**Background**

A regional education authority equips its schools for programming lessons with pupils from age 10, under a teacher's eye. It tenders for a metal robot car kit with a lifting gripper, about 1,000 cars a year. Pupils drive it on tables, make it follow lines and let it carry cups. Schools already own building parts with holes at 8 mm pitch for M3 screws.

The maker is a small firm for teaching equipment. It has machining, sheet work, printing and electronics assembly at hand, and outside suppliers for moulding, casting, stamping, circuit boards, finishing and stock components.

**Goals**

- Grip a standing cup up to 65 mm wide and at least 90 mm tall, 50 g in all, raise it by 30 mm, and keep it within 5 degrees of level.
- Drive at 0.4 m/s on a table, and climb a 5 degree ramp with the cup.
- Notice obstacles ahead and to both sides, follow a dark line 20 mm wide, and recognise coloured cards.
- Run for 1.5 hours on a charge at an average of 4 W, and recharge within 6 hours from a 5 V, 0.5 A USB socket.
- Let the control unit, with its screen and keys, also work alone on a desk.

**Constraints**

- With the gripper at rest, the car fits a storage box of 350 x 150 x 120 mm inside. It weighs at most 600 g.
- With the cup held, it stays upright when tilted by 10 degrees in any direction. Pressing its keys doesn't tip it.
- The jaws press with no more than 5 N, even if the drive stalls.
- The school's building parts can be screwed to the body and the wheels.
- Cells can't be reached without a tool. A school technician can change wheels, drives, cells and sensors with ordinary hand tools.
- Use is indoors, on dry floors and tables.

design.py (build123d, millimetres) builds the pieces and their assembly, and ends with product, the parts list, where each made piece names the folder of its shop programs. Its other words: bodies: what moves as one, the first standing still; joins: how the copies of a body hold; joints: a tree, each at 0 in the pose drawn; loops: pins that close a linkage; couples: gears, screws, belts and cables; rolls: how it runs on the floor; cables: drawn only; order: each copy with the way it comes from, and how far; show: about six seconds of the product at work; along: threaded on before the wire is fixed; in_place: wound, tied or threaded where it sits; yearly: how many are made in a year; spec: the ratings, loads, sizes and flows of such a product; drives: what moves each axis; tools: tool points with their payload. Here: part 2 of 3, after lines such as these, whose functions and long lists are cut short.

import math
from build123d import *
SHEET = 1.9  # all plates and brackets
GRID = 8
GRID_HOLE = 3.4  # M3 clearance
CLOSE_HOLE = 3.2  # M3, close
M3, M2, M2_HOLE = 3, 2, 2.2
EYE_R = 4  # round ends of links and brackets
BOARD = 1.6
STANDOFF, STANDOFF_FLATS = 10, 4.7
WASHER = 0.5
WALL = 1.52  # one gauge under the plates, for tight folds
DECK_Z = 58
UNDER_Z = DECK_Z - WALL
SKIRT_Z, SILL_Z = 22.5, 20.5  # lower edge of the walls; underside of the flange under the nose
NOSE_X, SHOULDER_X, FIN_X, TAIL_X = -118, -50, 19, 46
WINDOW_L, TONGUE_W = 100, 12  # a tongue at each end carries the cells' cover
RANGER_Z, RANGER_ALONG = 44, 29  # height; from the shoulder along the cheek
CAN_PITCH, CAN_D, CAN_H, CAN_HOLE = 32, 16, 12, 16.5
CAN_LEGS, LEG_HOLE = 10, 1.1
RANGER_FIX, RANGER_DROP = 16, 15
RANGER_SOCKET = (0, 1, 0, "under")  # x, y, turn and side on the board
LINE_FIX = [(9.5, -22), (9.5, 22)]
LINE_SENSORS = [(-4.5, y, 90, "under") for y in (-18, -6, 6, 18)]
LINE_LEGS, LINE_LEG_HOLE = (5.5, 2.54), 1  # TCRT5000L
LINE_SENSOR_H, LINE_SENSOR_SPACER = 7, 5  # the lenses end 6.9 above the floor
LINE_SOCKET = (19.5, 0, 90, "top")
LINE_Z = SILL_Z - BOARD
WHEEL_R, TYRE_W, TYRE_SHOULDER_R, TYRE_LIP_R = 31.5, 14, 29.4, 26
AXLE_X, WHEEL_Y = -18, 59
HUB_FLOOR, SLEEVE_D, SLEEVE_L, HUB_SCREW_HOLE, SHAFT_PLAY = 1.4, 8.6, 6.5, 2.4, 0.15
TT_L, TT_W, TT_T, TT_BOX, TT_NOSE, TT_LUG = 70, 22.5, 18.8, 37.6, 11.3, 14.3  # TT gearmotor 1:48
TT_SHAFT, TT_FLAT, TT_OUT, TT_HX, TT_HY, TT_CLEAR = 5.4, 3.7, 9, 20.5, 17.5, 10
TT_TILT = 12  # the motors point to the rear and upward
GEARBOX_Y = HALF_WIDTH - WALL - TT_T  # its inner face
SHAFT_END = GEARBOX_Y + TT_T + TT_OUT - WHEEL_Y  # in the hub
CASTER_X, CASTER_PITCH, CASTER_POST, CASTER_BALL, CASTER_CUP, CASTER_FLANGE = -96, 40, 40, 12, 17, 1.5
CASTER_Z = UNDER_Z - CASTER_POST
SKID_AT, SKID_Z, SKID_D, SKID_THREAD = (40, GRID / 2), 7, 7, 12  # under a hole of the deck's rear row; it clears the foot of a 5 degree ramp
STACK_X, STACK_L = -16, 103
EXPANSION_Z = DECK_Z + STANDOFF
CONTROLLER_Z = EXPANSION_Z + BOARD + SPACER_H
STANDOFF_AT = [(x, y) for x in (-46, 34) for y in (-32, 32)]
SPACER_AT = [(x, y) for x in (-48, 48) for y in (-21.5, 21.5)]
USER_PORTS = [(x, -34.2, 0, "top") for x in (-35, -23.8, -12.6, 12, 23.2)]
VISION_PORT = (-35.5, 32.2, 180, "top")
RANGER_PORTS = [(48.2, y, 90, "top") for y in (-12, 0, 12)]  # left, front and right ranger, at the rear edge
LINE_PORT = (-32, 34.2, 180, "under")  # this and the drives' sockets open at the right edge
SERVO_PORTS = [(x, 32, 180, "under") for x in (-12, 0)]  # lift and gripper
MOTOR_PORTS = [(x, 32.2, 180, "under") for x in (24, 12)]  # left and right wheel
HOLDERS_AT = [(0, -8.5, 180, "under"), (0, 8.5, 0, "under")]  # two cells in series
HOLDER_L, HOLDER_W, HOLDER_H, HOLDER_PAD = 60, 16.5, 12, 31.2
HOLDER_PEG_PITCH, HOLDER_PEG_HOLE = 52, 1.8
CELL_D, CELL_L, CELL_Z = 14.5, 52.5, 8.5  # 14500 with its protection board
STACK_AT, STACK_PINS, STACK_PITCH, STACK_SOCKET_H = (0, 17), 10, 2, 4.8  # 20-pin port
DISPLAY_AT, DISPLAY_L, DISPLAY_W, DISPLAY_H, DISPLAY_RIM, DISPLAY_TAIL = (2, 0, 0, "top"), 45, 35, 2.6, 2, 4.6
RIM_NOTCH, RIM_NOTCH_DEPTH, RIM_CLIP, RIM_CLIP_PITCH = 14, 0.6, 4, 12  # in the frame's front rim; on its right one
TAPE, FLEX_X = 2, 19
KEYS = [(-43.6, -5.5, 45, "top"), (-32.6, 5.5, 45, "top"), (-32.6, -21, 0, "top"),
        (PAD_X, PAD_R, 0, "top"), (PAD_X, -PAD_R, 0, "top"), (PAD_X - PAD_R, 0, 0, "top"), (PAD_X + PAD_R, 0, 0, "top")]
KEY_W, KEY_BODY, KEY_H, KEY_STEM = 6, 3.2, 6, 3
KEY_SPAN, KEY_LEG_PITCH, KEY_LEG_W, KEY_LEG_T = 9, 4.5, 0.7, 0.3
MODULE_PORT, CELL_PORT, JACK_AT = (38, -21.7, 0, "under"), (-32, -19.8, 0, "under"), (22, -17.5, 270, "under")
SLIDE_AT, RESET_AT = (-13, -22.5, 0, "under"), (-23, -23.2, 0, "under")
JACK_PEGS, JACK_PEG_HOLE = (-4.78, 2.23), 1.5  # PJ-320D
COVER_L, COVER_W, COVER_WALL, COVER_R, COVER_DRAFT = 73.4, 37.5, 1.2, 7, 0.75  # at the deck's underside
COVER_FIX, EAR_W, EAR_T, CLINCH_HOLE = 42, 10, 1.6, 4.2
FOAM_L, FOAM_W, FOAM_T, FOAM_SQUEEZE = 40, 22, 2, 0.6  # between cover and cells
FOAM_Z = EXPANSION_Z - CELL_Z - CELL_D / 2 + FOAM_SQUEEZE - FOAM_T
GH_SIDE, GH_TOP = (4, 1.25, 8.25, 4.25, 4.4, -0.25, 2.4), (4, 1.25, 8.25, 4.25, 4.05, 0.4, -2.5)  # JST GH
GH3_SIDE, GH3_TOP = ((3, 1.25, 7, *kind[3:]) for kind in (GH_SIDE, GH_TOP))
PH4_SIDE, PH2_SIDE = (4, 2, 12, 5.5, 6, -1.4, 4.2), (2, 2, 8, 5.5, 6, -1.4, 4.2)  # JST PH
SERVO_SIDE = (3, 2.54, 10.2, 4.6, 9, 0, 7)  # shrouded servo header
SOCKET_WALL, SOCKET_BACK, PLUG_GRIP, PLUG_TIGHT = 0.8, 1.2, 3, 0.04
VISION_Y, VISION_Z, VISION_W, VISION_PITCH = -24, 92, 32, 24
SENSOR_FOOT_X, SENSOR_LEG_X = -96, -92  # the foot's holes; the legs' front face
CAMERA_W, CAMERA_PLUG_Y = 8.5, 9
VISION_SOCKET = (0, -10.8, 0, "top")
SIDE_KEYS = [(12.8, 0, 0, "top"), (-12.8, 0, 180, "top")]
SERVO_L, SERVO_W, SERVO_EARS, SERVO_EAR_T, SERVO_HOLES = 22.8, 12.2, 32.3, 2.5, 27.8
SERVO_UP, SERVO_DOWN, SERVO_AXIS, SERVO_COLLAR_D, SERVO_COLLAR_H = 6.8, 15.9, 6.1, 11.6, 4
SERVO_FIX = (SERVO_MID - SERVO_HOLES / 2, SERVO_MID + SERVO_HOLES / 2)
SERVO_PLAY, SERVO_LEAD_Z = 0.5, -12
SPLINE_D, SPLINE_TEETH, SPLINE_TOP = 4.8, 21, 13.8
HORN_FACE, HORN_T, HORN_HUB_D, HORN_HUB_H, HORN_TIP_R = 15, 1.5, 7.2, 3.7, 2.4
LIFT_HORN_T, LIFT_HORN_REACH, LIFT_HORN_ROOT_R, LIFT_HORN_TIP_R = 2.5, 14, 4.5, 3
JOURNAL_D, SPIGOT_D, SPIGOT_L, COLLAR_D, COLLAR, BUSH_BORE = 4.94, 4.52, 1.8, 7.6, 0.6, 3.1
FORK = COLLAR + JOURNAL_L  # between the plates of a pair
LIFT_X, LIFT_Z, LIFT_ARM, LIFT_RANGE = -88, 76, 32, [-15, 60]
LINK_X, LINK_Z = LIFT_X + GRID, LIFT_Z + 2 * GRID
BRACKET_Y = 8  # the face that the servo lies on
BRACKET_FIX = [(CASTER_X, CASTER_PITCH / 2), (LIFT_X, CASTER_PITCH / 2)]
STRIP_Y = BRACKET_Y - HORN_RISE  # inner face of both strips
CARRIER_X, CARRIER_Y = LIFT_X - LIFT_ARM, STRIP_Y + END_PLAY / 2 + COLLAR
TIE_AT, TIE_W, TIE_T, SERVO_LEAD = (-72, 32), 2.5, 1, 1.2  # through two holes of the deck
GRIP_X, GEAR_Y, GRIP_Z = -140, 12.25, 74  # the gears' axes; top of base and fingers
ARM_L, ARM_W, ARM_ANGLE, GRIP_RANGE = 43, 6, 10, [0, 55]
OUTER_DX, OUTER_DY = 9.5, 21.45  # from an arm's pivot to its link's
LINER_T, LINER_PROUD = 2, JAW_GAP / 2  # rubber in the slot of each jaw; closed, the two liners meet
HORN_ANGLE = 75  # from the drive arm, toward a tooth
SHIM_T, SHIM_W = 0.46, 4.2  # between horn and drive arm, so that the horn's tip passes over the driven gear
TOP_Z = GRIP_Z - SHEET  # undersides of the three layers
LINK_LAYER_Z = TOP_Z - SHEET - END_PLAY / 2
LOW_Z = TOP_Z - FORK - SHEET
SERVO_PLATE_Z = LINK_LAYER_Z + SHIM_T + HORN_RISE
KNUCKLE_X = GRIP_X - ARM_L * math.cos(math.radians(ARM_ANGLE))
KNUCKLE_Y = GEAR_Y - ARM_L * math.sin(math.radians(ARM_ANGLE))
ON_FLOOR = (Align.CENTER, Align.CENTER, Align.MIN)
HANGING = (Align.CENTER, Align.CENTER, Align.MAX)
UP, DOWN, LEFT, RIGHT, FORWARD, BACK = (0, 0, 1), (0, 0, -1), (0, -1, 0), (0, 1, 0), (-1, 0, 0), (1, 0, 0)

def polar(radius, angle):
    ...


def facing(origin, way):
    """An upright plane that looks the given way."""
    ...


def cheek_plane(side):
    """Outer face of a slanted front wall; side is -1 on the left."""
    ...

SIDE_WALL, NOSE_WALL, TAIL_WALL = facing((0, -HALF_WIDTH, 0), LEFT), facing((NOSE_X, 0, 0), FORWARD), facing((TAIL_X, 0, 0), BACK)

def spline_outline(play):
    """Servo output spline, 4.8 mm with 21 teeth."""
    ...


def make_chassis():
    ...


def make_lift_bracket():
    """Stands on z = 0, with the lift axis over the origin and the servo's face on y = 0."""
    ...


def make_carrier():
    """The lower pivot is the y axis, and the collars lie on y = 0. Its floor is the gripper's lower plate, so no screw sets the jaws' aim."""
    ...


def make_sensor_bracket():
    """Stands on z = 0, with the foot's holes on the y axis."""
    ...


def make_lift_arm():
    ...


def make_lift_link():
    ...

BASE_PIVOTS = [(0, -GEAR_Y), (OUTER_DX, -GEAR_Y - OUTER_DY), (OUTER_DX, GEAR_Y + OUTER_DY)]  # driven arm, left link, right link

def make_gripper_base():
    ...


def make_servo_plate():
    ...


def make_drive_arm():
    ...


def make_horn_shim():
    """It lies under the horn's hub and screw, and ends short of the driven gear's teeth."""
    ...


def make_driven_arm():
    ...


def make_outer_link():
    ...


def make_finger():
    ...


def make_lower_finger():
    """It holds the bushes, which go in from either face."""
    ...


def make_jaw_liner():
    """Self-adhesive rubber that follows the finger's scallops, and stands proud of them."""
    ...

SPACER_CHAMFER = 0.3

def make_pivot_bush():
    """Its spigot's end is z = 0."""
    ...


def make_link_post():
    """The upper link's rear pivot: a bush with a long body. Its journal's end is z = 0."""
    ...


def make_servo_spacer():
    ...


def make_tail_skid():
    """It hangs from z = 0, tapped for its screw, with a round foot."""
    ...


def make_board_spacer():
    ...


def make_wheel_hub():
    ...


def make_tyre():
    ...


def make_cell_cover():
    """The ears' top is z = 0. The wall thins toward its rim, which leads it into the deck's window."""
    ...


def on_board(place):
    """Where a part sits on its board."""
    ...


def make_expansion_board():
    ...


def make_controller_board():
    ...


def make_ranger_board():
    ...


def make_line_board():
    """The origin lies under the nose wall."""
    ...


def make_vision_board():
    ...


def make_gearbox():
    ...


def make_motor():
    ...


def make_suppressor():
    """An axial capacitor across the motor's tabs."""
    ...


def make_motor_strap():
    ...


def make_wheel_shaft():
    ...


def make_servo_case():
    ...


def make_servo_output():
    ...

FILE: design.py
def make_horn():
    """On the servo's output, with its arm along +x. One of its row of small holes is drilled out for M2; the others are left off"""
    with BuildPart() as horn:
        with Locations((0, 0, HORN_FACE)):
            Cylinder(HORN_HUB_D / 2, HORN_HUB_H, align=HANGING)
        with BuildSketch(Plane.XY.offset(HORN_FACE)):
            Polygon((0, -HORN_HUB_D / 2 + 0.2), (2 * GRID, -HORN_TIP_R), (2 * GRID, HORN_TIP_R), (0, HORN_HUB_D / 2 - 0.2), align=None)
            with Locations((2 * GRID, 0)):
                Circle(HORN_TIP_R)
        extrude(amount=-HORN_T)
        extrude(Plane.XY.offset(SPLINE_TOP) * spline_outline(0.01), amount=-HORN_HUB_H, mode=Mode.SUBTRACT)
        with Locations((0, 0, HORN_FACE), (GRID, 0, HORN_FACE)):
            Hole(M2_HOLE / 2)
    return horn.part


def make_lift_horn():
    """Two arms along x. One of the small holes in the rear arm is drilled out for M2; the others are left off"""
    with BuildPart() as horn:
        with Locations((0, 0, HORN_FACE)):
            Cylinder(HORN_HUB_D / 2, HORN_HUB_H, align=HANGING)
        with BuildSketch(Plane.XY.offset(HORN_FACE)):
            lean = math.degrees(math.acos((LIFT_HORN_ROOT_R - LIFT_HORN_TIP_R) / LIFT_HORN_REACH))
            root, (dx, dy) = polar(LIFT_HORN_ROOT_R, lean), polar(LIFT_HORN_TIP_R, lean)
            Polygon((root[0], -root[1]), (LIFT_HORN_REACH + dx, -dy), (LIFT_HORN_REACH + dx, dy), root, align=None)
            with Locations((LIFT_HORN_REACH, 0)):
                Circle(LIFT_HORN_TIP_R)
            mirror(about=Plane.YZ)
            Circle(LIFT_HORN_ROOT_R)
        extrude(amount=-LIFT_HORN_T)
        extrude(Plane.XY.offset(SPLINE_TOP) * spline_outline(0.01), amount=-HORN_HUB_H, mode=Mode.SUBTRACT)
        with Locations((0, 0, HORN_FACE), (-GRID, 0, HORN_FACE)):
            Hole(M2_HOLE / 2)
    return horn.part


def make_caster_housing():
    """The flange's top is z = 0."""
    middle = CASTER_BALL / 2 - CASTER_Z
    with BuildPart() as housing:
        with BuildSketch():
            SlotCenterToCenter(CASTER_PITCH, 2 * EYE_R, rotation=90)
            Circle(CASTER_CUP / 2 + 2)
            with GridLocations(0, CASTER_PITCH, 1, 2):
                Circle(GRID_HOLE / 2, mode=Mode.SUBTRACT)
        extrude(amount=-CASTER_FLANGE)
        Cylinder(CASTER_CUP / 2, -middle, align=HANGING)
        with Locations((0, 0, middle)):
            Cone(CASTER_BALL / 2, CASTER_CUP / 2, 3, align=HANGING)
            Sphere(CASTER_BALL / 2 + 0.1, mode=Mode.SUBTRACT)
    return housing.part


def make_caster_ball():
    with BuildPart() as ball:
        Sphere(CASTER_BALL / 2)
    return ball.part


# ---- Bought: parts on the boards, each standing on z = 0

def mouth(kind, upright):
    """The plane of a socket's back, looking out of its mouth."""
    _, _, _, thick, depth, middle, _ = kind
    return Plane(origin=(0, middle, 0)) if upright else facing((0, middle + depth / 2, thick / 2), LEFT)


def plug_section(kind, play):
    """A plug with the rib that keys it."""
    _, _, width, thick, *_ = kind
    with BuildSketch() as section:
        with Locations((0, -0.25)):
            Rectangle(width - 2 * SOCKET_WALL - 0.6 - play, thick - 2 * SOCKET_WALL - 0.5 - play)
        Rectangle(width / 3 - play, thick / 2 - SOCKET_WALL + 0.2 - play / 2, align=(Align.CENTER, Align.MIN))
    return section.sketch


def make_socket(kind, upright=False):
    pins, pitch, width, thick, depth, middle, tails = kind
    back = mouth(kind, upright)
    with BuildPart() as socket:
        with BuildSketch(back):
            Rectangle(width, thick)
        extrude(amount=depth)
        extrude(back.offset(SOCKET_BACK) * plug_section(kind, 0), amount=depth, mode=Mode.SUBTRACT)
        with Locations((0, (middle + tails) / 2, 0)), GridLocations(pitch, 0, pins, 1):
            Box(0.4, abs(tails - middle), 0.3, align=ON_FLOOR)  # solder tails
        if not upright:
            with Locations((0, middle + depth / 2, 0)), GridLocations(pitch, 0, pins + 1, 1):
                Box(pitch / 2, 1.2, thick, align=ON_FLOOR)  # ribs between the contacts
            with Locations((0, middle - depth / 2, 0)):
                Box(width - 3 * SOCKET_WALL, depth / 2, SOCKET_WALL, mode=Mode.SUBTRACT)  # relief between the feet
                if kind in (PH2_SIDE, PH4_SIDE):
                    with Locations((0, 0, thick / 2)):
                        Box(width, depth, SOCKET_WALL, mode=Mode.SUBTRACT)  # slits in the side walls
    return socket.part


def make_plug(kind):
    """Its nose is on z = 0."""
    pins, pitch, _, _, depth, _, _ = kind
    length = depth - SOCKET_BACK + PLUG_GRIP
    with BuildPart() as plug:
        extrude(plug_section(kind, -PLUG_TIGHT), amount=length)
        with Locations((0, -0.25, length)), GridLocations(pitch, 0, pins, 1):
            Hole(0.35 * pitch, 0.6)  # where the wires are crimped
    return plug.part


def make_transducer():
    with BuildPart() as can:
        Cylinder(CAN_D / 2, CAN_H, align=ON_FLOOR)
        fillet(can.edges().group_by(Axis.Z)[-1], 0.4)
        with Locations((0, 0, CAN_H)):
            Hole(CAN_D / 2 - 1.5, 5.5)
        with GridLocations(0, CAN_LEGS, 1, 2):
            Cylinder(0.5, BOARD + 1, align=HANGING)
    return can.part


def make_line_sensor():
    with BuildPart() as sensor:
        Box(9, 5, LINE_SENSOR_SPACER, align=ON_FLOOR)
        with Locations((0, 0, LINE_SENSOR_SPACER)):
            Box(10.2, 5.8, LINE_SENSOR_H - 0.7, align=ON_FLOOR)
            with GridLocations(4.6, 0, 2, 1):
                Cylinder(1.5, LINE_SENSOR_H, align=ON_FLOOR)  # emitter and detector
        with GridLocations(*LINE_LEGS, 2, 2):
            Box(0.5, 0.5, BOARD + 0.8, align=HANGING)  # the legs pass through the spacer and the board
    return sensor.part


def key_frame():
    """Plan of the contact frame where it lies in the key's floor."""
    with BuildSketch() as frame:
        with GridLocations(0, KEY_LEG_PITCH, 1, 2):
            Rectangle(KEY_W, KEY_LEG_W)
        Rectangle(KEY_LEG_W, KEY_LEG_PITCH)
    return frame.sketch


def make_key():
    with BuildPart() as key:
        Box(KEY_W, KEY_W, KEY_BODY, align=ON_FLOOR)
        Cylinder(KEY_STEM / 2, KEY_H, align=ON_FLOOR)
        chamfer(key.edges().group_by(Axis.Z)[-1], 0.2)
        with Locations((0, 0, KEY_BODY)), GridLocations(KEY_W - 1.4, KEY_W - 1.4, 2, 2):
            Cylinder(0.5, 0.6, align=ON_FLOOR)  # pegs that hold the cover
        extrude(key_frame(), amount=KEY_LEG_T, mode=Mode.SUBTRACT)
    return key.part


def make_key_legs():
    """Four gull wings; the contacts between them are drawn as one frame"""
    side, tip, knee, t = KEY_W / 2, KEY_SPAN / 2, KEY_BODY / 2, KEY_LEG_T
    with BuildPart() as legs:
        extrude(key_frame(), amount=t)
        with BuildSketch(Plane.XZ.offset((KEY_LEG_PITCH - KEY_LEG_W) / 2)):
            Polygon((side, 0), (tip, 0), (tip, t), (side + 2 * t, t), (side + t, knee), (side, knee), align=None)
            mirror(about=Plane.YZ)
        extrude(amount=KEY_LEG_W)
        mirror(about=Plane.XZ)
    return legs.part


def make_key_cover():
    with BuildPart() as cover:
        with BuildSketch(Plane.XY.offset(KEY_BODY)):
            Rectangle(KEY_W - 0.2, KEY_W - 0.2)
            Circle(KEY_STEM / 2 + 0.1, mode=Mode.SUBTRACT)
            with GridLocations(KEY_W - 1.2, KEY_W - 1.2, 2, 2):
                Rectangle(1.3, 1.3, mode=Mode.SUBTRACT)
        extrude(amount=0.3)
    return cover.part


def make_side_key():
    """Its button points to +x."""
    with BuildPart() as key:
        Box(3.6, 6.4, 3.6, align=ON_FLOOR)
        with Locations((-4.2, 0, 0)):
            Box(5.2, 3.4, 3.2, align=ON_FLOOR)  # the stay behind it
        with Locations((2.3, 0, 1.1)):
            Box(1, 3, 1.4, align=ON_FLOOR)
    return key.part


def make_reset_key():
    """EVQP7A, with its button to -y."""
    with BuildPart() as key:
        Box(3.5, 2.9, 1.35, align=ON_FLOOR)
        with Locations((0, -1.45, 0.2)):
            Box(1.7, 0.65, 1.1, align=(Align.CENTER, Align.MAX, Align.MIN))
    return key.part


def make_camera():
    with BuildPart() as camera:
        Box(CAMERA_W, CAMERA_W, 3.2, align=ON_FLOOR)
        Cylinder(3.6, 5.5, align=ON_FLOOR)
        with Locations((0, 0, 5.5)):
            CounterBoreHole(0.9, 2.7, 0.5, 1.5)
        with Locations((0, CAMERA_W / 2, 2.4)):
            Box(6.5, 2 * (CAMERA_PLUG_Y - CAMERA_W / 2) - 3, 0.3, align=ON_FLOOR)  # flex
        with Locations((0, CAMERA_PLUG_Y, 0)):
            Box(7, 4, 3, align=ON_FLOOR)  # board-to-board plug with its stiffener
    return camera.part


def display_glass():
    with BuildSketch() as glass:
        with Locations(((DISPLAY_RIM - DISPLAY_TAIL) / 2, 0)):
            Rectangle(DISPLAY_L - DISPLAY_RIM - DISPLAY_TAIL, DISPLAY_W - 2 * DISPLAY_RIM)
        with Locations((DISPLAY_L / 2, 0)):
            Rectangle(2 * DISPLAY_TAIL, DISPLAY_W - 14, align=(Align.MAX, Align.CENTER))  # ledge for the flex
    return glass.sketch


def make_display_frame():
    with BuildPart() as frame:
        with Locations((0, 0, TAPE)):
            Box(DISPLAY_L, DISPLAY_W, DISPLAY_H, align=ON_FLOOR)
        extrude(Plane.XY.offset(TAPE + DISPLAY_H) * display_glass(), amount=-DISPLAY_H / 2, mode=Mode.SUBTRACT)
        with Locations((-DISPLAY_L / 2, 0, TAPE + DISPLAY_H)):
            Box(2 * DISPLAY_RIM, RIM_NOTCH, RIM_NOTCH_DEPTH, align=HANGING, mode=Mode.SUBTRACT)
        with Locations((0, DISPLAY_W / 2, TAPE + DISPLAY_H)), GridLocations(RIM_CLIP_PITCH, 0, 3, 1):
            Box(RIM_CLIP, RIM_NOTCH_DEPTH, DISPLAY_H / 2, align=(Align.CENTER, Align.MIN, Align.MAX))
    return frame.part


def make_display_panel():
    with BuildPart() as panel:
        extrude(Plane.XY.offset(TAPE + DISPLAY_H) * display_glass(), amount=-DISPLAY_H / 2)
        with Locations((DISPLAY_L / 2, 0, TAPE + DISPLAY_H)):
            Box(2 * DISPLAY_TAIL, DISPLAY_W, DISPLAY_H / 2, mode=Mode.SUBTRACT)
        with Locations((DISPLAY_L / 2, 0, 0)):  # the flex turns down and lies on its pads
            Box(0.2, 12, TAPE + DISPLAY_H * 0.75, align=(Align.MIN, Align.CENTER, Align.MIN))
            Box(DISPLAY_L / 2 - FLEX_X + 1.5, 12, 0.2, align=(Align.MAX, Align.CENTER, Align.MIN))
    return panel.part


def make_display_tape():
    with BuildPart() as tape:
        with Locations((-2, 0, 0)):
            Box(DISPLAY_L - 12, DISPLAY_W - 8, TAPE, align=ON_FLOOR)
    return tape.part


def make_audio_jack():
    """PJ-320D, with its mouth to -x."""
    with BuildPart() as jack:
        with Locations((-0.3, 0, 0)):
            Box(11.8, 5.8, 5, align=ON_FLOOR)
        with BuildSketch(Plane.YZ.offset(-6.2)):
            with Locations((0, 2.55)):
                Circle(2.45)
        extrude(amount=-2)
        with BuildSketch(Plane.YZ.offset(-8.2)):
            with Locations((0, 2.55)):
                Circle(1.8)
        extrude(amount=13, mode=Mode.SUBTRACT)
        with Locations(*[(x, 0, 0) for x in JACK_PEGS]):
            Cylinder(JACK_PEG_HOLE / 2 - 0.1, 1, align=HANGING)
    return jack.part


def make_slide_switch():
    """PCM12, with its knob to -y."""
    with BuildPart() as switch:
        with Locations((0, -0.3, 0)):
            Box(6.7, 2.6, 1.5, align=ON_FLOOR)
        with Locations((0.75, -2.4, 0.2)):
            Box(1.3, 1.6, 1.1, align=ON_FLOOR)
    return switch.part


def make_stack_socket():
    with BuildPart() as socket:
        Box(STACK_PINS * STACK_PITCH, 2 * STACK_PITCH, STACK_SOCKET_H, align=ON_FLOOR)
        with Locations((0, 0, STACK_SOCKET_H)), GridLocations(STACK_PITCH, STACK_PITCH, STACK_PINS, 2):
            Box(0.9, 0.9, 4, align=HANGING, mode=Mode.SUBTRACT)
    return socket.part


def make_stack_header():
    with BuildPart() as header:
        Box(STACK_PINS * STACK_PITCH, 2 * STACK_PITCH, 2, align=ON_FLOOR)
        with GridLocations(STACK_PITCH, STACK_PITCH, STACK_PINS, 2):
            Box(0.5, 0.5, 5.6, align=ON_FLOOR)
    return header.part


CELL_AXIS = Plane(origin=(0, 0, CELL_Z), z_dir=BACK)


def make_cell_holder():
    with BuildPart() as holder:
        Box(HOLDER_L, HOLDER_W, HOLDER_H, align=ON_FLOOR)
        with Locations(CELL_AXIS):
            Cylinder(CELL_D / 2 + 0.05, HOLDER_L - 3, mode=Mode.SUBTRACT)
        with Locations((0, 0, CELL_Z)):  # two springy lips to each side reach past the cell's middle
            Box(HOLDER_L - 3, CELL_D - 0.8, CELL_D, align=ON_FLOOR, mode=Mode.SUBTRACT)
        with Locations((0, 0, CELL_Z / 2)):  # room for fingers
            Box(HOLDER_L / 3, HOLDER_W, CELL_D, align=ON_FLOOR, mode=Mode.SUBTRACT)
        with GridLocations(HOLDER_PEG_PITCH, 0, 2, 1):
            Cylinder(HOLDER_PEG_HOLE / 2 - 0.15, BOARD - 0.1, align=HANGING)
    return holder.part


def make_cell_contact():
    """The leaf at the holder's +x end, drawn 0.2 into the cell, with its solder tab."""
    end, wall, leaf = HOLDER_L / 2, 1.5, 0.3
    path = [(HOLDER_PAD + 3, 0), (end, 0), (end, HOLDER_H), (end - wall, HOLDER_H), (CELL_L / 2 - 0.2 + leaf, CELL_Z + 1), (CELL_L / 2 - 0.2 + leaf, CELL_Z - 3)]
    outer = [(HOLDER_PAD + 3, leaf), (end + leaf, leaf), (end + leaf, HOLDER_H + leaf), (end - wall - 0.2, HOLDER_H + leaf), (CELL_L / 2 - 0.2, CELL_Z + 1.1), (CELL_L / 2 - 0.2, CELL_Z - 3)]
    with BuildPart() as contact:
        with BuildSketch(Plane.XZ):
            Polygon(*outer, *reversed(path), align=None)
        extrude(amount=2.5, both=True)
    return contact.part


def make_cell():
    with BuildPart() as cell:
        Cylinder(CELL_D / 2, CELL_L - 1.2, align=ON_FLOOR)
        fillet(cell.edges().filter_by(GeomType.CIRCLE), 0.5)
        Cylinder(2.7, CELL_L, align=ON_FLOOR)
    return cell.part


def make_cell_pad():
    with BuildPart() as pad:
        Box(FOAM_L, FOAM_W, FOAM_T, align=ON_FLOOR)
    return pad.part


# ---- Bought: fasteners, most of them

def make_button_screw(length, flanged=False):
    """ISO 7380, M3."""
    with BuildPart() as screw:
        with BuildSketch(Plane.XZ):
            with BuildLine():
                Polyline((1.15, 1.65), (0, 1.65), (0, -length), (1.15, -length), (M3 / 2, 0.35 - length), (M3 / 2, 0), (2.85, 0), (2.85, 0.25))
                RadiusArc((2.85, 0.25), (1.15, 1.65), -3.2)
            make_face()
        revolve(axis=Axis.Z)
        if flanged:
            Cylinder(3.45, 0.7, align=ON_FLOOR)
        with BuildSketch(Plane.XY.offset(1.65)):
            RegularPolygon(1, 6, major_radius=False)
        extrude(amount=-1.1, mode=Mode.SUBTRACT)
    return screw.part


def make_pan_screw(d, length, head_d, head_h, point=0.12):
    """ISO 7045, or a tapping screw with a longer point."""
    with BuildPart() as screw:
        with BuildSketch(Plane.XZ):
            with BuildLine():
                Polyline((0.28 * head_d, head_h), (0, head_h), (0, -length), (d / 2 - min(point * d, 0.9), -length), (d / 2, point * d - length), (d / 2, 0), (head_d / 2, 0), (head_d / 2, 0.42 * head_h))
                RadiusArc((head_d / 2, 0.42 * head_h), (0.28 * head_d, head_h), -0.3 * head_d)
            make_face()
        revolve(axis=Axis.Z)
        with Locations((0, 0, head_h)), PolarLocations(0, 2, angular_range=180):
            Box(0.5 * head_d, 0.13 * head_d, 0.6 * head_h, align=HANGING, mode=Mode.SUBTRACT)
    return screw.part


def make_hexagon(d, flats, height, collar=0):
    """A nut or standoff; a lock nut has a collar for its nylon ring."""
    with BuildPart() as nut:
        Cylinder(0.59 * flats, height, align=ON_FLOOR)
        chamfer(nut.edges().filter_by(GeomType.CIRCLE), 0.08 * flats)
        with BuildSketch():
            RegularPolygon(flats / 2, 6, major_radius=False)
        extrude(amount=height, mode=Mode.INTERSECT)
        if collar:
            Cylinder(flats / 2 - 0.15, height + collar, align=ON_FLOOR)
            fillet(nut.edges().group_by(Axis.Z)[-1], collar / 3)
        Hole(d / 2)
    return nut.part


def make_washer():
    with BuildPart() as washer:
        Cylinder(3.5, WASHER, align=ON_FLOOR)
        Hole(CLOSE_HOLE / 2)
    return washer.part


def make_clinch_nut():
    """It stands on the sheet at z = 0, with its shank pressed in."""
    with BuildPart() as nut:
        Cylinder(3.15, 1.5, align=ON_FLOOR)
        Cylinder(CLINCH_HOLE / 2, 0.9, align=HANGING)
        Hole(M3 / 2)
    return nut.part


def make_cable_tie():
    """Closed through two holes of the deck, whose top is z = 0, and over the gripper's lead."""
    span, height = GRID - 2 * math.sqrt((GRID_HOLE / 2) ** 2 - (TIE_W / 2) ** 2), WALL + SERVO_LEAD
    with BuildPart() as tie:
        with BuildSketch(Plane.YZ):
            with Locations((0, SERVO_LEAD - height / 2)):
                RectangleRounded(span + 2 * TIE_T, height + 2 * TIE_T, TIE_T)
                Rectangle(span, height, mode=Mode.SUBTRACT)
        extrude(amount=TIE_W / 2, both=True)
        with Locations((0, -(span + TIE_T) / 2, 0)):
            Box(4.7, 5, 3.6, align=ON_FLOOR)  # head
    return tie.part


def make_caster_post():
    with BuildPart() as post:
        Cylinder(3, CASTER_POST, align=ON_FLOOR)
        chamfer(post.edges().filter_by(GeomType.CIRCLE), SPACER_CHAMFER)
        Hole(M3 / 2)
    return post.part


# ---- Places in the car

def seat(point, way=UP):
    """Puts a piece's origin at the point, with its z axis the given way."""
    return Location(Plane(origin=point, z_dir=way))


def flat(x, y, z, turn=0):
    return Location((x, y, z), (0, 0, turn))


def jaw(side, z, thickness=SHEET):
    """A layer of a jaw, with its underside at z; the left one is turned over."""
    return flat(KNUCKLE_X, KNUCKLE_Y, z) if side > 0 else Location((KNUCKLE_X, -KNUCKLE_Y, z + thickness), (180, 0, 0))


def spot(place, x=0, y=0, z=0):
    return (place * Location((x, y, z))).position


SIDES = (-1, 1)  # left, right
FLIP = Location((0, 0, 0), (180, 0, 0))
RANGER_WALLS = [(cheek_plane(-1), -RANGER_ALONG), (NOSE_WALL, 0), (cheek_plane(1), RANGER_ALONG)]
RANGERS = [Location(wall) * Location((along, RANGER_Z, -WALL - STANDOFF - BOARD)) for wall, along in RANGER_WALLS]
RANGER_POSTS = [ranger * Location((side * RANGER_FIX / 2, -RANGER_DROP, BOARD)) for ranger in RANGERS for side in SIDES]
LINE = flat(NOSE_X, 0, LINE_Z)
EXPANSION, CONTROLLER = flat(STACK_X, 0, EXPANSION_Z), flat(STACK_X, 0, CONTROLLER_Z)
VISION = Location(facing((SENSOR_LEG_X, VISION_Y, VISION_Z), FORWARD))
VISION_FIX = [VISION * Location((side * VISION_PITCH / 2, -VISION_PITCH / 2, 0)) for side in SIDES]
HOLDERS = [EXPANSION * on_board(place) for place in HOLDERS_AT]
DISPLAY = CONTROLLER * on_board(DISPLAY_AT)
GEARMOTORS = [Location(Plane(origin=(AXLE_X, side * GEARBOX_Y, WHEEL_R), x_dir=Vector(FORWARD).rotate(Axis.Y, -TT_TILT), z_dir=(0, side, 0))) for side in SIDES]
MOTOR_FIX = [motor * Location((-TT_HX, side * TT_HY / 2, 0)) for motor in GEARMOTORS for side in SIDES]
WHEELS = [Location(facing((AXLE_X, side * WHEEL_Y, WHEEL_R), (0, side, 0))) for side in SIDES]
SERVOS = [Location(Plane(origin=(LIFT_X, BRACKET_Y + SERVO_EAR_T, LIFT_Z), x_dir=BACK, z_dir=LEFT)),
          Location(Plane(origin=(GRIP_X, GEAR_Y, SERVO_PLATE_Z + SHEET + SERVO_EAR_T), x_dir=LEFT, z_dir=DOWN))]
HORNS = [SERVOS[0] * flat(0, 0, 0, 180), SERVOS[1] * flat(0, 0, 0, 90 - ARM_ANGLE - HORN_ANGLE)]
HORN_FIX = [HORNS[0] * Location((-GRID, 0, 0)), HORNS[1] * Location((GRID, 0, 0))]
CARRIER_PIVOTS = [(CARRIER_X, LIFT_Z), (CARRIER_X + GRID, LINK_Z)]
FLANGE_Y = CARRIER_Y - FORK  # where the lift's pivot screws bear
GRIP_PIVOTS = [(GRIP_X + x, y) for x, y in BASE_PIVOTS] + [(KNUCKLE_X + dx, side * (KNUCKLE_Y + dy)) for side in SIDES for dx, dy in ((0, 0), (OUTER_DX, OUTER_DY))]
SPACED, PLAIN = [GRIP_PIVOTS[k] for k in (0, 2)], [GRIP_PIVOTS[k] for k in (1, 3, 4, 5, 6)]
DECK_FIX = [*BRACKET_FIX, (SENSOR_FOOT_X, VISION_Y + GRID / 2), (SENSOR_FOOT_X, VISION_Y - GRID / 2)]
COVER = flat(STACK_X, 0, UNDER_Z)
RANGER_SOCKETS, RANGER_INLETS = [ranger * on_board(RANGER_SOCKET) for ranger in RANGERS], [EXPANSION * on_board(port) for port in RANGER_PORTS]
LINE_SOCKETS = [LINE * on_board(LINE_SOCKET), EXPANSION * on_board(LINE_PORT)]
VISION_SOCKETS = [VISION * on_board(VISION_SOCKET), EXPANSION * on_board(VISION_PORT)]
MOTOR_SOCKETS, SERVO_SOCKETS = [EXPANSION * on_board(port) for port in MOTOR_PORTS], [EXPANSION * on_board(port) for port in SERVO_PORTS]


def plugged(sockets, kind, upright=False):
    return [socket * Location(mouth(kind, upright).offset(SOCKET_BACK)) for socket in sockets]


RANGER_PLUGS = plugged(RANGER_SOCKETS, GH3_TOP, True) + plugged(RANGER_INLETS, GH3_SIDE)
LINE_PLUGS = plugged(LINE_SOCKETS[:1], GH_TOP, True) + plugged(LINE_SOCKETS[1:], GH_SIDE)
VISION_PLUGS, SERVO_PLUGS, MOTOR_PLUGS = plugged(VISION_SOCKETS, PH4_SIDE), plugged(SERVO_SOCKETS, SERVO_SIDE), plugged(MOTOR_SOCKETS, PH2_SIDE)

if __name__ == "__main__":
    m3x6, m3x8, m3x12, m3x22, m3x30 = (make_button_screw(length) for length in (6, 8, 12, 22, 30))
    m2x5, m2x6, m2x8 = (make_pan_screw(M2, length, 4, 1.6) for length in (5, 6, 8))
    board_screw, wheel_screw, carrier_screw, clinch_nut = make_pan_screw(M3, 5, 5.6, 2.4), make_pan_screw(2.2, 6.5, 4.2, 1.8, 0.8), make_button_screw(10, True), make_clinch_nut()
    nut, lock_nut, horn_nut, standoff = make_hexagon(M3, 5.5, 2.4), make_hexagon(M3, 5.5, 2.4, 1.6), make_hexagon(M2, 4, 1.6, 0.6), make_hexagon(M3, STANDOFF_FLATS, STANDOFF)
    washer, caster_post, bush, servo_spacer, board_spacer = make_washer(), make_caster_post(), make_pivot_bush(), make_servo_spacer(), make_board_spacer()
    gearbox, motor, suppressor, strap, shaft, hub, tyre = make_gearbox(), make_motor(), make_suppressor(), make_motor_strap(), make_wheel_shaft(), make_wheel_hub(), make_tyre()
    servo_case, servo_output, outer_link = make_servo_case(), make_servo_output(), make_outer_link()
    finger, lower_finger, liner = make_finger(), make_lower_finger(), make_jaw_liner()
    holder, contact, cell = make_cell_holder(), make_cell_contact(), make_cell()
    ranger_board, transducer, line_sensor, side_key = make_ranger_board(), make_transducer(), make_line_sensor(), make_side_key()
    key, key_cover, key_legs, ranger_socket = make_key(), make_key_cover(), make_key_legs(), make_socket(GH3_TOP, True)
    port, ranger_port, vision_socket, ph2_socket, servo_socket = (make_socket(kind) for kind in (GH_SIDE, GH3_SIDE, PH4_SIDE, PH2_SIDE, SERVO_SIDE))
    sensor_plug, ranger_plug, vision_plug, motor_plug, servo_plug = (make_plug(kind) for kind in (GH_SIDE, GH3_SIDE, PH4_SIDE, PH2_SIDE, SERVO_SIDE))
    strip = lambda x, z: Location(Plane(origin=(x, STRIP_Y, z), x_dir=FORWARD, z_dir=LEFT))

    assembly = Compound(children=[
        Location() * make_chassis(),  # Chassis-1

        *[place * gearbox for place in GEARMOTORS],  # Gearbox
        *[place * motor for place in GEARMOTORS],  # Wheel motor
        *[place * strap for place in GEARMOTORS],  # Motor strap
        *[place * Location((0, 0, GEARBOX_Y - WHEEL_Y)) * shaft for place in WHEELS],  # Wheel shaft
        *[place * Location((0, 0, TT_T + WALL)) * m3x30 for place in MOTOR_FIX],  # Motor screw
        *[place * FLIP * washer for place in MOTOR_FIX],  # Motor washer
        *[place * Location((0, 0, -WASHER)) * FLIP * lock_nut for place in MOTOR_FIX],  # Motor nut
        *[place * suppressor for place in GEARMOTORS],  # Suppressor
        *[place * hub for place in WHEELS],  # Wheel hub
        *[place * tyre for place in WHEELS],  # Tyre
        *[place * Location((0, 0, SHAFT_END + HUB_FLOOR)) * wheel_screw for place in WHEELS],  # Wheel screw
        *[flat(CASTER_X, side * CASTER_PITCH / 2, CASTER_Z) * caster_post for side in SIDES],  # Caster post
        flat(CASTER_X, 0, CASTER_Z) * make_caster_housing(),  # Caster housing-1
        flat(CASTER_X, 0, CASTER_BALL / 2) * make_caster_ball(),  # Caster ball-1
        *[seat((CASTER_X, side * CASTER_PITCH / 2, CASTER_Z - CASTER_FLANGE), DOWN) * m3x6 for side in SIDES],  # Caster screw
        flat(*SKID_AT, UNDER_Z) * make_tail_skid(),  # Tail skid-1
        flat(*SKID_AT, DECK_Z) * m3x12,  # Skid screw-1

        *[place * ranger_board for place in RANGERS],  # Ranger board
        *[place * Location((side * CAN_PITCH / 2, 0, BOARD)) * transducer for place in RANGERS for side in SIDES],  # Transducer
        *[place * standoff for place in RANGER_POSTS],  # Ranger standoff
        *[place * Location((0, 0, -BOARD)) * FLIP * m3x6 for place in RANGER_POSTS],  # Ranger screw

        *[place * Location((0, 0, STANDOFF + WALL)) * m3x6 for place in RANGER_POSTS],  # Wall screw
        LINE * make_line_board(),  # Line board-1
        *[LINE * on_board(place) * line_sensor for place in LINE_SENSORS],  # Line sensor
        *[seat(spot(LINE, x, y), DOWN) * m3x8 for x, y in LINE_FIX],  # Line screw
        *[flat(NOSE_X + x, y, SILL_Z + WALL) * nut for x, y in LINE_FIX],  # Line nut

        *[flat(STACK_X + x, y, DECK_Z) * standoff for x, y in STANDOFF_AT],  # Standoff
        *[seat((STACK_X + x, y, UNDER_Z), DOWN) * m3x6 for x, y in STANDOFF_AT],  # Deck screw
        EXPANSION * make_expansion_board(),  # Expansion board-1
        *[EXPANSION * flat(x, y, BOARD) * board_screw for x, y in STANDOFF_AT],  # Expansion screw
        *[EXPANSION * flat(x, y, BOARD) * board_spacer for x, y in SPACER_AT],  # Board spacer
        *[EXPANSION * flat(x, y, -WASHER) * washer for x, y in SPACER_AT],  # Spacer washer
        *[EXPANSION * flat(x, y, -WASHER) * FLIP * board_screw for x, y in SPACER_AT],  # Spacer screw
        *[EXPANSION * on_board(place) * port for place in USER_PORTS],  # Module port
        EXPANSION * on_board((*STACK_AT, 0, "top")) * make_stack_socket(),  # Stack socket-1
        *[place * holder for place in HOLDERS],  # Cell holder
        *[place * flat(0, 0, 0, turn) * contact for place in HOLDERS for turn in (0, 180)],  # Cell contact
        *[place * Location(Plane(origin=(-CELL_L / 2, 0, CELL_Z), z_dir=BACK)) * cell for place in HOLDERS],  # Cell
        COVER * make_cell_cover(),  # Cell cover-1
        flat(STACK_X, 0, FOAM_Z) * make_cell_pad(),  # Cell pad-1
        *[COVER * flat(side * COVER_FIX, 0, WALL) * clinch_nut for side in SIDES],  # Cover nut
        *[COVER * flat(side * COVER_FIX, 0, -EAR_T) * FLIP * m3x6 for side in SIDES],  # Cover screw
        *[place * ranger_socket for place in RANGER_SOCKETS],  # Ranger socket
        *[place * ranger_port for place in RANGER_INLETS],  # Ranger port
        *[place * ranger_plug for place in RANGER_PLUGS],  # Ranger plug
        LINE_SOCKETS[0] * make_socket(GH_TOP, True),  # Sensor socket-1
        LINE_SOCKETS[1] * port,  # Line port-1
        *[place * sensor_plug for place in LINE_PLUGS],  # Sensor plug
        *[place * ph2_socket for place in MOTOR_SOCKETS],  # Motor socket
        *[place * motor_plug for place in MOTOR_PLUGS],  # Motor plug
        *[place * servo_socket for place in SERVO_SOCKETS],  # Servo socket
        *[place * servo_plug for place in SERVO_PLUGS],  # Servo plug
        *[place * vision_socket for place in VISION_SOCKETS],  # Vision socket
        *[place * vision_plug for place in VISION_PLUGS],  # Vision plug

        CONTROLLER * make_controller_board(),  # Controller board-1
        *[CONTROLLER * flat(x, y, BOARD) * board_screw for x, y in SPACER_AT],  # Controller screw
        CONTROLLER * on_board((*STACK_AT, 0, "under")) * make_stack_header(),  # Stack header-1
        CONTROLLER * on_board(MODULE_PORT) * port,  # Module port-6
        CONTROLLER * on_board(CELL_PORT) * ph2_socket,  # Cell socket-1
        CONTROLLER * on_board(JACK_AT) * make_audio_jack(),  # Audio jack-1
        CONTROLLER * on_board(SLIDE_AT) * make_slide_switch(),  # Slide switch-1
        CONTROLLER * on_board(RESET_AT) * make_reset_key(),  # Reset key-1
        *[CONTROLLER * on_board(place) * key for place in KEYS],  # Key
        *[CONTROLLER * on_board(place) * key_legs for place in KEYS],  # Key legs
        *[CONTROLLER * on_board(place) * key_cover for place in KEYS],  # Key cover
        DISPLAY * make_display_tape(),  # Display tape-1
        DISPLAY * make_display_frame(),  # Display frame-1
        DISPLAY * make_display_panel(),  # Display panel-1

        flat(SENSOR_FOOT_X, VISION_Y, DECK_Z) * make_sensor_bracket(),  # Sensor bracket-1
        VISION * make_vision_board(),  # Vision board-1
        VISION * Location((0, 0, BOARD)) * make_camera(),  # Camera-1
        *[VISION * on_board(place) * side_key for place in SIDE_KEYS],  # Side key
        *[place * Location((0, 0, BOARD)) * m3x8 for place in VISION_FIX],  # Vision screw
        *[place * Location((0, 0, -SHEET)) * FLIP * nut for place in VISION_FIX],  # Vision nut

        flat(LIFT_X, BRACKET_Y, DECK_Z) * make_lift_bracket(),  # Lift bracket-1
        *[flat(x, y, DECK_Z + SHEET) * m3x8 for x, y in DECK_FIX],  # Bracket screw
        *[seat((x, y, UNDER_Z), DOWN) * nut for x, y in DECK_FIX[1::2]],  # Bracket nut
        *[place * servo_case for place in SERVOS],  # Servo case
        *[place * servo_output for place in HORNS],  # Servo output
        *[place * Location((x, 0, 0)) * FLIP * m2x5 for place in SERVOS for x in SERVO_FIX],  # Servo screw
        HORNS[0] * make_lift_horn(),  # Lift horn-1
        HORNS[1] * make_horn(),  # Horn-1
        HORNS[1] * Location((0, 0, HORN_FACE)) * make_horn_shim(),  # Horn shim-1
        *[place * Location((0, 0, HORN_FACE + gap + SHEET)) * m2x6 for place, gap in zip(HORNS, (0, SHIM_T))],  # Spline screw, thread lock
        HORN_FIX[0] * Location((0, 0, HORN_FACE - LIFT_HORN_T)) * FLIP * m2x5,  # Arm screw, thread lock-1
        HORN_FIX[1] * Location((0, 0, HORN_FACE + SHIM_T + SHEET)) * m2x8,  # Horn screw-1
        HORN_FIX[1] * Location((0, 0, HORN_FACE - HORN_T)) * FLIP * horn_nut,  # Horn nut-1
        strip(LIFT_X, LIFT_Z) * make_lift_arm(),  # Lift arm-1
        strip(LINK_X, LINK_Z) * make_lift_link(),  # Lift link-1
        seat((LINK_X, FLANGE_Y, LINK_Z), RIGHT) * make_link_post(),  # Link post-1
        seat((LINK_X, FLANGE_Y, LINK_Z), LEFT) * make_button_screw(20, True),  # Link screw-1
        seat((LINK_X, BRACKET_Y, LINK_Z), RIGHT) * lock_nut,  # Link nut-1
        *[seat((x, CARRIER_Y + SPIGOT_L, z), LEFT) * bush for x, z in CARRIER_PIVOTS],  # Pivot bush
        *[seat((x, FLANGE_Y, z), LEFT) * carrier_screw for x, z in CARRIER_PIVOTS],  # Carrier screw
        *[seat((x, CARRIER_Y + SHEET, z), RIGHT) * lock_nut for x, z in CARRIER_PIVOTS],  # Carrier nut
        flat(*TIE_AT, DECK_Z) * make_cable_tie(),  # Cable tie-1
        flat(CARRIER_X, CARRIER_Y, LIFT_Z) * make_carrier(),  # Carrier-1

        flat(GRIP_X, 0, TOP_Z) * make_gripper_base(),  # Gripper base-1
        flat(GRIP_X, 0, SERVO_PLATE_Z) * make_servo_plate(),  # Servo plate-1
        *[flat(x, y, GRIP_Z) * servo_spacer for x, y in SPACED],  # Servo spacer
        flat(GRIP_X, GEAR_Y, LINK_LAYER_Z, 180 + ARM_ANGLE) * make_drive_arm(),  # Drive arm-1
        flat(GRIP_X, -GEAR_Y, LINK_LAYER_Z, 180 - ARM_ANGLE) * make_driven_arm(),  # Driven arm-1
        *[flat(GRIP_X + OUTER_DX, side * (GEAR_Y + OUTER_DY), LINK_LAYER_Z, 180 + side * ARM_ANGLE) * outer_link for side in SIDES],  # Outer link
        *[jaw(side, TOP_Z) * finger for side in SIDES],  # Finger
        *[jaw(side, LOW_Z) * lower_finger for side in SIDES],  # Lower finger
        *[jaw(side, LOW_Z + SHEET, LINER_T) * liner for side in SIDES],  # Jaw liner
        *[flat(x, y, LOW_Z + SHEET - SPIGOT_L) * bush for x, y in GRIP_PIVOTS],  # Pivot bush
        *[flat(x, y, SERVO_PLATE_Z + SHEET) * m3x22 for x, y in SPACED],  # Long pivot screw
        *[flat(x, y, GRIP_Z) * m3x12 for x, y in PLAIN],  # Pivot screw
        *[seat((x, y, LOW_Z), DOWN) * lock_nut for x, y in GRIP_PIVOTS],  # Lock nut
    ])


# ---- The product

def copies(piece, *numbers):
    return [f"{piece}-{k}" for k in numbers]


def every(piece, count):
    return copies(piece, *range(1, count + 1))


def made(folder, material="aluminium 5052-H32", finish="#4cc583 anodised aluminium"):
    return {"folder": folder, "material": material, "finish": finish}


def unit(name, material, finish, grams, **more):
    return {"bought": name, "material": material, "finish": finish, "grams": grams, **more}


def bright(name):
    return {"bought": name, "finish": "zinc steel"}


def tapped(d, pitch, *spans):
    return [{"male": False, "d": d, "pitch": pitch, "from": [0, 0, start], "to": [0, 0, end]} for start, end in spans]


def flanged_screw(length):
    thread = {"male": True, "d": M3, "pitch": 0.5, "from": [0, 0, 0], "to": [0, 0, -length]}
    return unit(f"flanged button head screw M3 x {length}, ISO 7380-2", "steel", "zinc steel", round(0.3 + 0.045 * length, 1), threads=[thread])


def put(names, way=UP, travel=30):
    return {"put": [names] if isinstance(names, str) else names, "from": list(way), "travel": travel}


def looking(place, way=UP):
    """A direction of a placed piece, in the car."""
    return [round(v, 4) for v in spot(place, *way) - spot(place)]


def hinge(name, on, moves, at, axis, **more):
    return {"name": name, "type": "hinge", "on": on, "moves": moves, "at": list(at), "axis": list(axis), **more}


def lead(d, finish, *points):
    return {"d": d, "finish": finish, "through": [[body, [round(v, 2) for v in at], list(way)] for body, at, way in points]}


def wire_end(plug, kind, outward, pin=0):
    """Where a lead leaves its plug, heading out of it (1) or into it (-1)."""
    return "frame", spot(plug, pin, -0.25, kind[4] - SOCKET_BACK + PLUG_GRIP), looking(plug, (0, 0, outward))


def u_turn(plug, kind, offset, pin=0):
    """A lead comes out beside a socket, at that offset, and turns back into its plug."""
    _, end, out = wire_end(plug, kind, 1, pin)
    apex = end + Vector(offset) / 2 + Vector(out) * Vector(offset).length / 2
    return ("frame", end + Vector(offset), out), ("frame", apex, [-v for v in offset]), wire_end(plug, kind, -1, pin)


def servo_end(body, servo):
    return body, spot(servo, SERVO_AXIS, 0, SERVO_LEAD_Z), looking(servo, BACK)


def ranger_steps(k):
    out, inward, pair = looking(RANGERS[k - 1]), looking(RANGERS[k - 1], DOWN), (2 * k - 1, 2 * k)
    return [{"group": f"ranger {k}", "steps": [
        {"put": [f"Ranger board-{k}"]}, put(f"Ranger socket-{k}", inward), put(copies("Transducer", *pair), out),
        put(copies("Ranger standoff", *pair), out), put(copies("Ranger screw", *pair), inward)]},
        {"put": [f"@ranger {k}"], "path": [[v * (16 if k == 2 else 4) for v in inward], [0, 0, -60]]},
        put(copies("Wall screw", *pair), out)]


def jaw_steps(k, arm):
    """A jaw is stacked from above on its two pressed-in bushes, and is screwed shut with its arm and link in it."""
    return [{"group": f"jaw {k}", "steps": [
        {"put": [f"Lower finger-{k}"]}, put(copies("Pivot bush", 2 * k + 4, 2 * k + 5)), put(f"Jaw liner-{k}"), *arm, put(f"Outer link-{k}"),
        put(f"Finger-{k}"), put(copies("Pivot screw", 2 * k, 2 * k + 1)), put(copies("Lock nut", 2 * k + 2, 2 * k + 3), DOWN)]}, put(f"@jaw {k}")]


def ranger_lead(k, side, *points):
    """Under the cells' cover, up through the deck's window behind it, and round behind the boards."""
    lane, low = side * (TONGUE_W / 2 + 3 + 3 * abs(k - 1)), FOAM_Z - COVER_WALL - 2
    return lead(1.6, "black rubber", wire_end(RANGER_PLUGS[k], GH3_SIDE, 1), *[("frame", *point) for point in points], ("frame", (-45, lane, low), BACK), ("frame", (15, lane, low), BACK),
                ("frame", (25, lane, 54.5), (0.4, 0, 1)), *u_turn(RANGER_PLUGS[k + 3], GH3_SIDE, (0, side * (9 if k == 1 else 1.5), -10.5)))


def wheel_steps(k, out):
    return [{"group": f"wheel {k}", "steps": [{"put": [f"Wheel hub-{k}"]}, put(f"Tyre-{k}", out)]}, put(f"@wheel {k}", out), put(f"Wheel screw-{k}", out)]


def gearmotor_steps(k, out):
    inward, pair = [-v for v in out], (2 * k - 1, 2 * k)
    return [{"group": f"gearmotor {k}", "steps": [{"put": [f"{piece}-{k}" for piece in ("Gearbox", "Wheel motor", "Motor strap", "Wheel shaft")]}, put(f"Suppressor-{k}", inward)]},
            {"put": [f"@gearmotor {k}"], "path": [[12 * v for v in inward], [0, 0, -50]]},
            put(copies("Motor screw", *pair), out), put(copies("Motor washer", *pair), inward, 12), put(copies("Motor nut", *pair), inward, 12)]


TT_MOTOR = "right-angle gear motor, TT size, 1:48, 3-6 V, 200 rpm, 0.08 N m, single shaft"
SERVO = "micro servo, MG90S size, metal gears 320:1, 4.8-6 V, 0.18 N m"
CASTER = "ball caster 12, acetal ball, flange with two holes 40 apart"
HOLDER_NAME = "cell holder for one protected 14500, surface mount, leaf contacts, 5 A"
DISPLAY_NAME = "TFT display 1.8 inch, 160 x 128, SPI, 3.3 V, with solder flex"
KEY_NAME = "tactile switch 6 x 6 x 6, gull wings, 1.6 N"
PH2_SOCKET, GH_SOCKET = "socket JST PH, 2 pins, side entry, 2 A", "socket JST GH, 4 pins, side entry, 1 A"
STANDOFF_THREADS = tapped(M3, 0.5, (0, 5), (STANDOFF, 5))
ARM_SCREW, SPLINE_SCREW = (f"{name} screw, thread lock" for name in ("Arm", "Spline"))
CREAM, BLACK = "#e8e2c4 plastic", "black plastic"
POLES = ((1, "red rubber"), (-1, "black rubber"))
LAYER_Z = LINK_LAYER_Z + SHEET / 2
STRIP_MID = STRIP_Y - SHEET / 2

product = {
    "name": "Metal educational robot car kit with lifting gripper",
    "yearly": 1000,
    "pieces": {
        "Chassis": made("chassis"), "Lift bracket": made("lift_bracket"), "Carrier": made("carrier"),
        "Sensor bracket": made("sensor_bracket", finish="#5fb0d0 anodised aluminium"),
        "Lift arm": made("lift_arm"), "Lift link": made("lift_link"), "Gripper base": made("gripper_base"), "Finger": made("finger"), "Lower finger": made("lower_finger"),
        "Servo plate": made("servo_plate"), "Drive arm": made("drive_arm"), "Driven arm": made("driven_arm"), "Outer link": made("outer_link"), "Horn shim": made("horn_shim"),
        "Jaw liner": made("jaw_liner", "rubber NBR", "#1f5a38 rubber"), "Cell cover": made("cell_cover", "ABS", BLACK),
        "Pivot bush": made("pivot_bush", "brass C360", "brass"), "Link post": made("link_post", "brass C360", "brass"), "Servo spacer": made("servo_spacer", "acetal (POM)", "white plastic"),
        "Board spacer": made("board_spacer", "brass C360", "nickel"), "Tail skid": made("tail_skid", "acetal (POM)", BLACK),
        "Wheel hub": made("wheel_hub", "ABS", "white plastic"), "Tyre": made("tyre", "TPE", "black rubber"),
        **{f"{name} board": made(f"{name.lower()}_board", "FR4", BLACK) for name in ("Expansion", "Controller", "Ranger", "Line", "Vision")},

        "Gearbox": unit(TT_MOTOR, "abs", "yellow plastic", 11), "Wheel motor": unit(TT_MOTOR, "zinc steel", "zinc steel", 17),
        "Motor strap": unit(TT_MOTOR, "pc", "clear", 0.4, flexible=True), "Wheel shaft": unit(TT_MOTOR, "nylon", "white plastic", 0.8),
        "Suppressor": unit("ceramic capacitor 100 nF 50 V, axial, 2.5 x 4", "ceramic", "#d9b23a plastic", 0.1),
        "Servo case": unit(SERVO, "pa6, glass-filled", "#2a2a2c plastic", 12.7),
        "Servo output": unit(SERVO, "brass", "brass", 0.7, threads=tapped(M2, 0.4, (SPLINE_TOP, SPLINE_TOP - 4.5))),
        "Horn": unit("servo horn, single arm, spline 4.8 with 21 teeth", "pom", "white plastic", 0.4),
        "Lift horn": unit("servo horn, double arm 34, spline 4.8 with 21 teeth", "pom", "white plastic", 0.8),
        "Caster housing": unit(CASTER, "pa6", BLACK, 3), "Caster ball": unit(CASTER, "pom", "white plastic", 1.3),
        "Cell": unit("lithium-ion cell 14500, 3.7 V 1 Ah, 80 milliohm, with protection circuit, 4 A", "cell in a steel can", "#2f7fd0 plastic", 22),
        "Cell holder": unit(HOLDER_NAME, "nylon", BLACK, 4), "Cell pad": unit("self-adhesive foam pad 40 x 22 x 2, EPDM sponge", "foam", BLACK, 0.2),
        "Cell contact": unit(HOLDER_NAME, "spring steel, nickel plated", "nickel", 0.35, flexible=True),
        "Transducer": unit("ultrasonic transducer 40 kHz, 16 x 12", "aluminium", "aluminium", 1.8, inside="#55575a plastic"),
        "Line sensor": unit("infrared reflex sensor TCRT5000L, long legs, with a 5 mm spacer", "pc", BLACK, 0.5),
        "Camera": unit("camera module GC0308, VGA, 2.8 V, with flex and 24-pin plug", "pc", "#1e1e20 plastic", 0.6),
        "Display frame": unit(DISPLAY_NAME, "pc", "white plastic", 3), "Display panel": unit(DISPLAY_NAME, "glass", "#4a4a4c plastic", 4),
        "Display tape": unit("double-sided foam tape 33 x 27 x 2", "foam", BLACK, 0.2),
        "Key": unit(KEY_NAME, "pa6", BLACK, 0.25), "Key cover": unit(KEY_NAME, "stainless steel", "stainless steel", 0.06), "Key legs": unit(KEY_NAME, "brass, tinned", "nickel", 0.04),
        "Reset key": unit("tactile switch EVQP7A, side push, surface mount, 2.2 N", "pa9t", BLACK, 0.03),
        "Side key": unit("tactile switch 6 x 3.5, side push, surface mount", "pa6", "#333336 plastic", 0.2),
        "Slide switch": unit("slide switch PCM12, side knob, surface mount, 0.3 A", "pa9t", "#c8c8c8 plastic", 0.1),
        "Audio jack": unit("audio socket 3.5 mm, PJ-320D", "pa6", BLACK, 0.5),
        "Stack socket": unit("socket strip 2 x 10, pitch 2, surface mount, 2 A a pin", "pa6", BLACK, 0.7),
        "Stack header": unit("pin header 2 x 10, pitch 2, surface mount, 2 A a pin", "pa6", BLACK, 0.5),
        "Module port": unit(GH_SOCKET, "pa9t", CREAM, 0.2), "Line port": unit(GH_SOCKET, "pa9t", CREAM, 0.2),
        "Sensor socket": unit("socket JST GH, 4 pins, top entry, 1 A", "pa9t", CREAM, 0.2), "Sensor plug": unit("plug JST GH, 4 pins, crimped on its lead", "pbt", CREAM, 0.1),
        "Ranger socket": unit("socket JST GH, 3 pins, top entry, 1 A", "pa9t", CREAM, 0.15), "Ranger port": unit("socket JST GH, 3 pins, side entry, 1 A", "pa9t", CREAM, 0.15),
        "Ranger plug": unit("plug JST GH, 3 pins, crimped on its lead", "pbt", CREAM, 0.08),
        "Vision socket": unit("socket JST PH, 4 pins, side entry, 2 A", "pa6t", CREAM, 0.5), "Vision plug": unit("plug JST PH, 4 pins, crimped on its lead", "pa66", CREAM, 0.2),
        "Motor socket": unit(PH2_SOCKET, "pa6t", CREAM, 0.3), "Motor plug": unit("plug JST PH, 2 pins, crimped on its lead", "pa66", CREAM, 0.1),
        "Cell socket": unit(PH2_SOCKET, "pa6t", CREAM, 0.3),
        "Servo socket": unit("shrouded socket, 3 pins, pitch 2.54, side entry, 3 A", "pa6", BLACK, 0.5), "Servo plug": unit("keyed servo plug, 3 pins, crimped on its lead", "pa66", BLACK, 0.3),

        "Standoff": unit("brass standoff M3 x 10, tapped through, hexagon 4.7", "brass", "brass", 1.1, threads=STANDOFF_THREADS),
        "Ranger standoff": unit("aluminium standoff M3 x 10, tapped through, hexagon 4.7", "aluminium", "aluminium", 0.35, threads=STANDOFF_THREADS),
        "Caster post": unit("aluminium round spacer M3 x 40, threaded, outside 6", "aluminium", "aluminium", 2.4, threads=tapped(M3, 0.5, (0, 10), (CASTER_POST, CASTER_POST - 10))),
        **{f"{name} screw": bright("ISO7380 M3x6") for name in ("Caster", "Ranger", "Wall", "Deck", "Cover")},
        **{f"{name} screw": bright("ISO7380 M3x8") for name in ("Bracket", "Line", "Vision")},
        "Carrier screw": flanged_screw(10), "Link screw": flanged_screw(20), "Cover nut": bright("CLINCH M3"), ARM_SCREW: {"bought": "ISO7045 M2x5"},
        **{f"{name} screw": {"bought": "ISO7045 M3x5"} for name in ("Expansion", "Spacer", "Controller")},
        "Pivot screw": bright("ISO7380 M3x12"), "Skid screw": bright("ISO7380 M3x12"), "Long pivot screw": bright("ISO7380 M3x22"), "Motor screw": bright("ISO7380 M3x30"),
        "Servo screw": {"bought": "ISO7045 M2x5"}, "Horn screw": {"bought": "ISO7045 M2x8"}, SPLINE_SCREW: {"bought": "ISO7045 M2x6"}, "Wheel screw": {"bought": "TAPPING 2.2x6.5"},
        **{f"{name} nut": {"bought": "ISO4032 M3"} for name in ("Line", "Vision", "Bracket")},
        **{f"{name} nut": {"bought": "ISO10511 M3"} for name in ("Lock", "Motor", "Carrier", "Link")}, "Horn nut": {"bought": "ISO10511 M2"},
        **{name: {"bought": "ISO7089 M3"} for name in ("Spacer washer", "Motor washer")},
        "Cable tie": unit("cable tie 2.5 x 100, nylon, 80 N", "pa66", BLACK, 0.3, flexible=True),
    },
    "bodies": {
        "frame": ["Chassis-1"],
        **{f"{side} wheel": [f"{piece}-{k}" for piece in ("Wheel shaft", "Wheel hub", "Tyre", "Wheel screw")] for k, side in ((1, "left"), (2, "right"))},
        "caster ball": ["Caster ball-1"],
        "lift arm": ["Lift arm-1", "Servo output-1", "Lift horn-1", f"{SPLINE_SCREW}-1", f"{ARM_SCREW}-1"],
        "lift link": ["Lift link-1"],
        "carrier": ["Carrier-1", "Gripper base-1", "Servo plate-1", "Servo case-2", "Pivot screw-1", *copies("Servo screw", 3, 4), *every("Servo spacer", 2),
                    *every("Long pivot screw", 2), *every("Lock nut", 3), *every("Pivot bush", 5), *every("Carrier screw", 2), *every("Carrier nut", 2)],
        "drive arm": ["Drive arm-1", "Servo output-2", "Horn-1", "Horn shim-1", f"{SPLINE_SCREW}-2", "Horn screw-1", "Horn nut-1"],
        "driven arm": ["Driven arm-1"], "left link": ["Outer link-1"], "right link": ["Outer link-2"],
        "left finger": ["Finger-1", "Lower finger-1", "Jaw liner-1", *copies("Pivot bush", 6, 7), *copies("Pivot screw", 2, 3), *copies("Lock nut", 4, 5)],
        "right finger": ["Finger-2", "Lower finger-2", "Jaw liner-2", *copies("Pivot bush", 8, 9), *copies("Pivot screw", 4, 5), *copies("Lock nut", 6, 7)],
    },
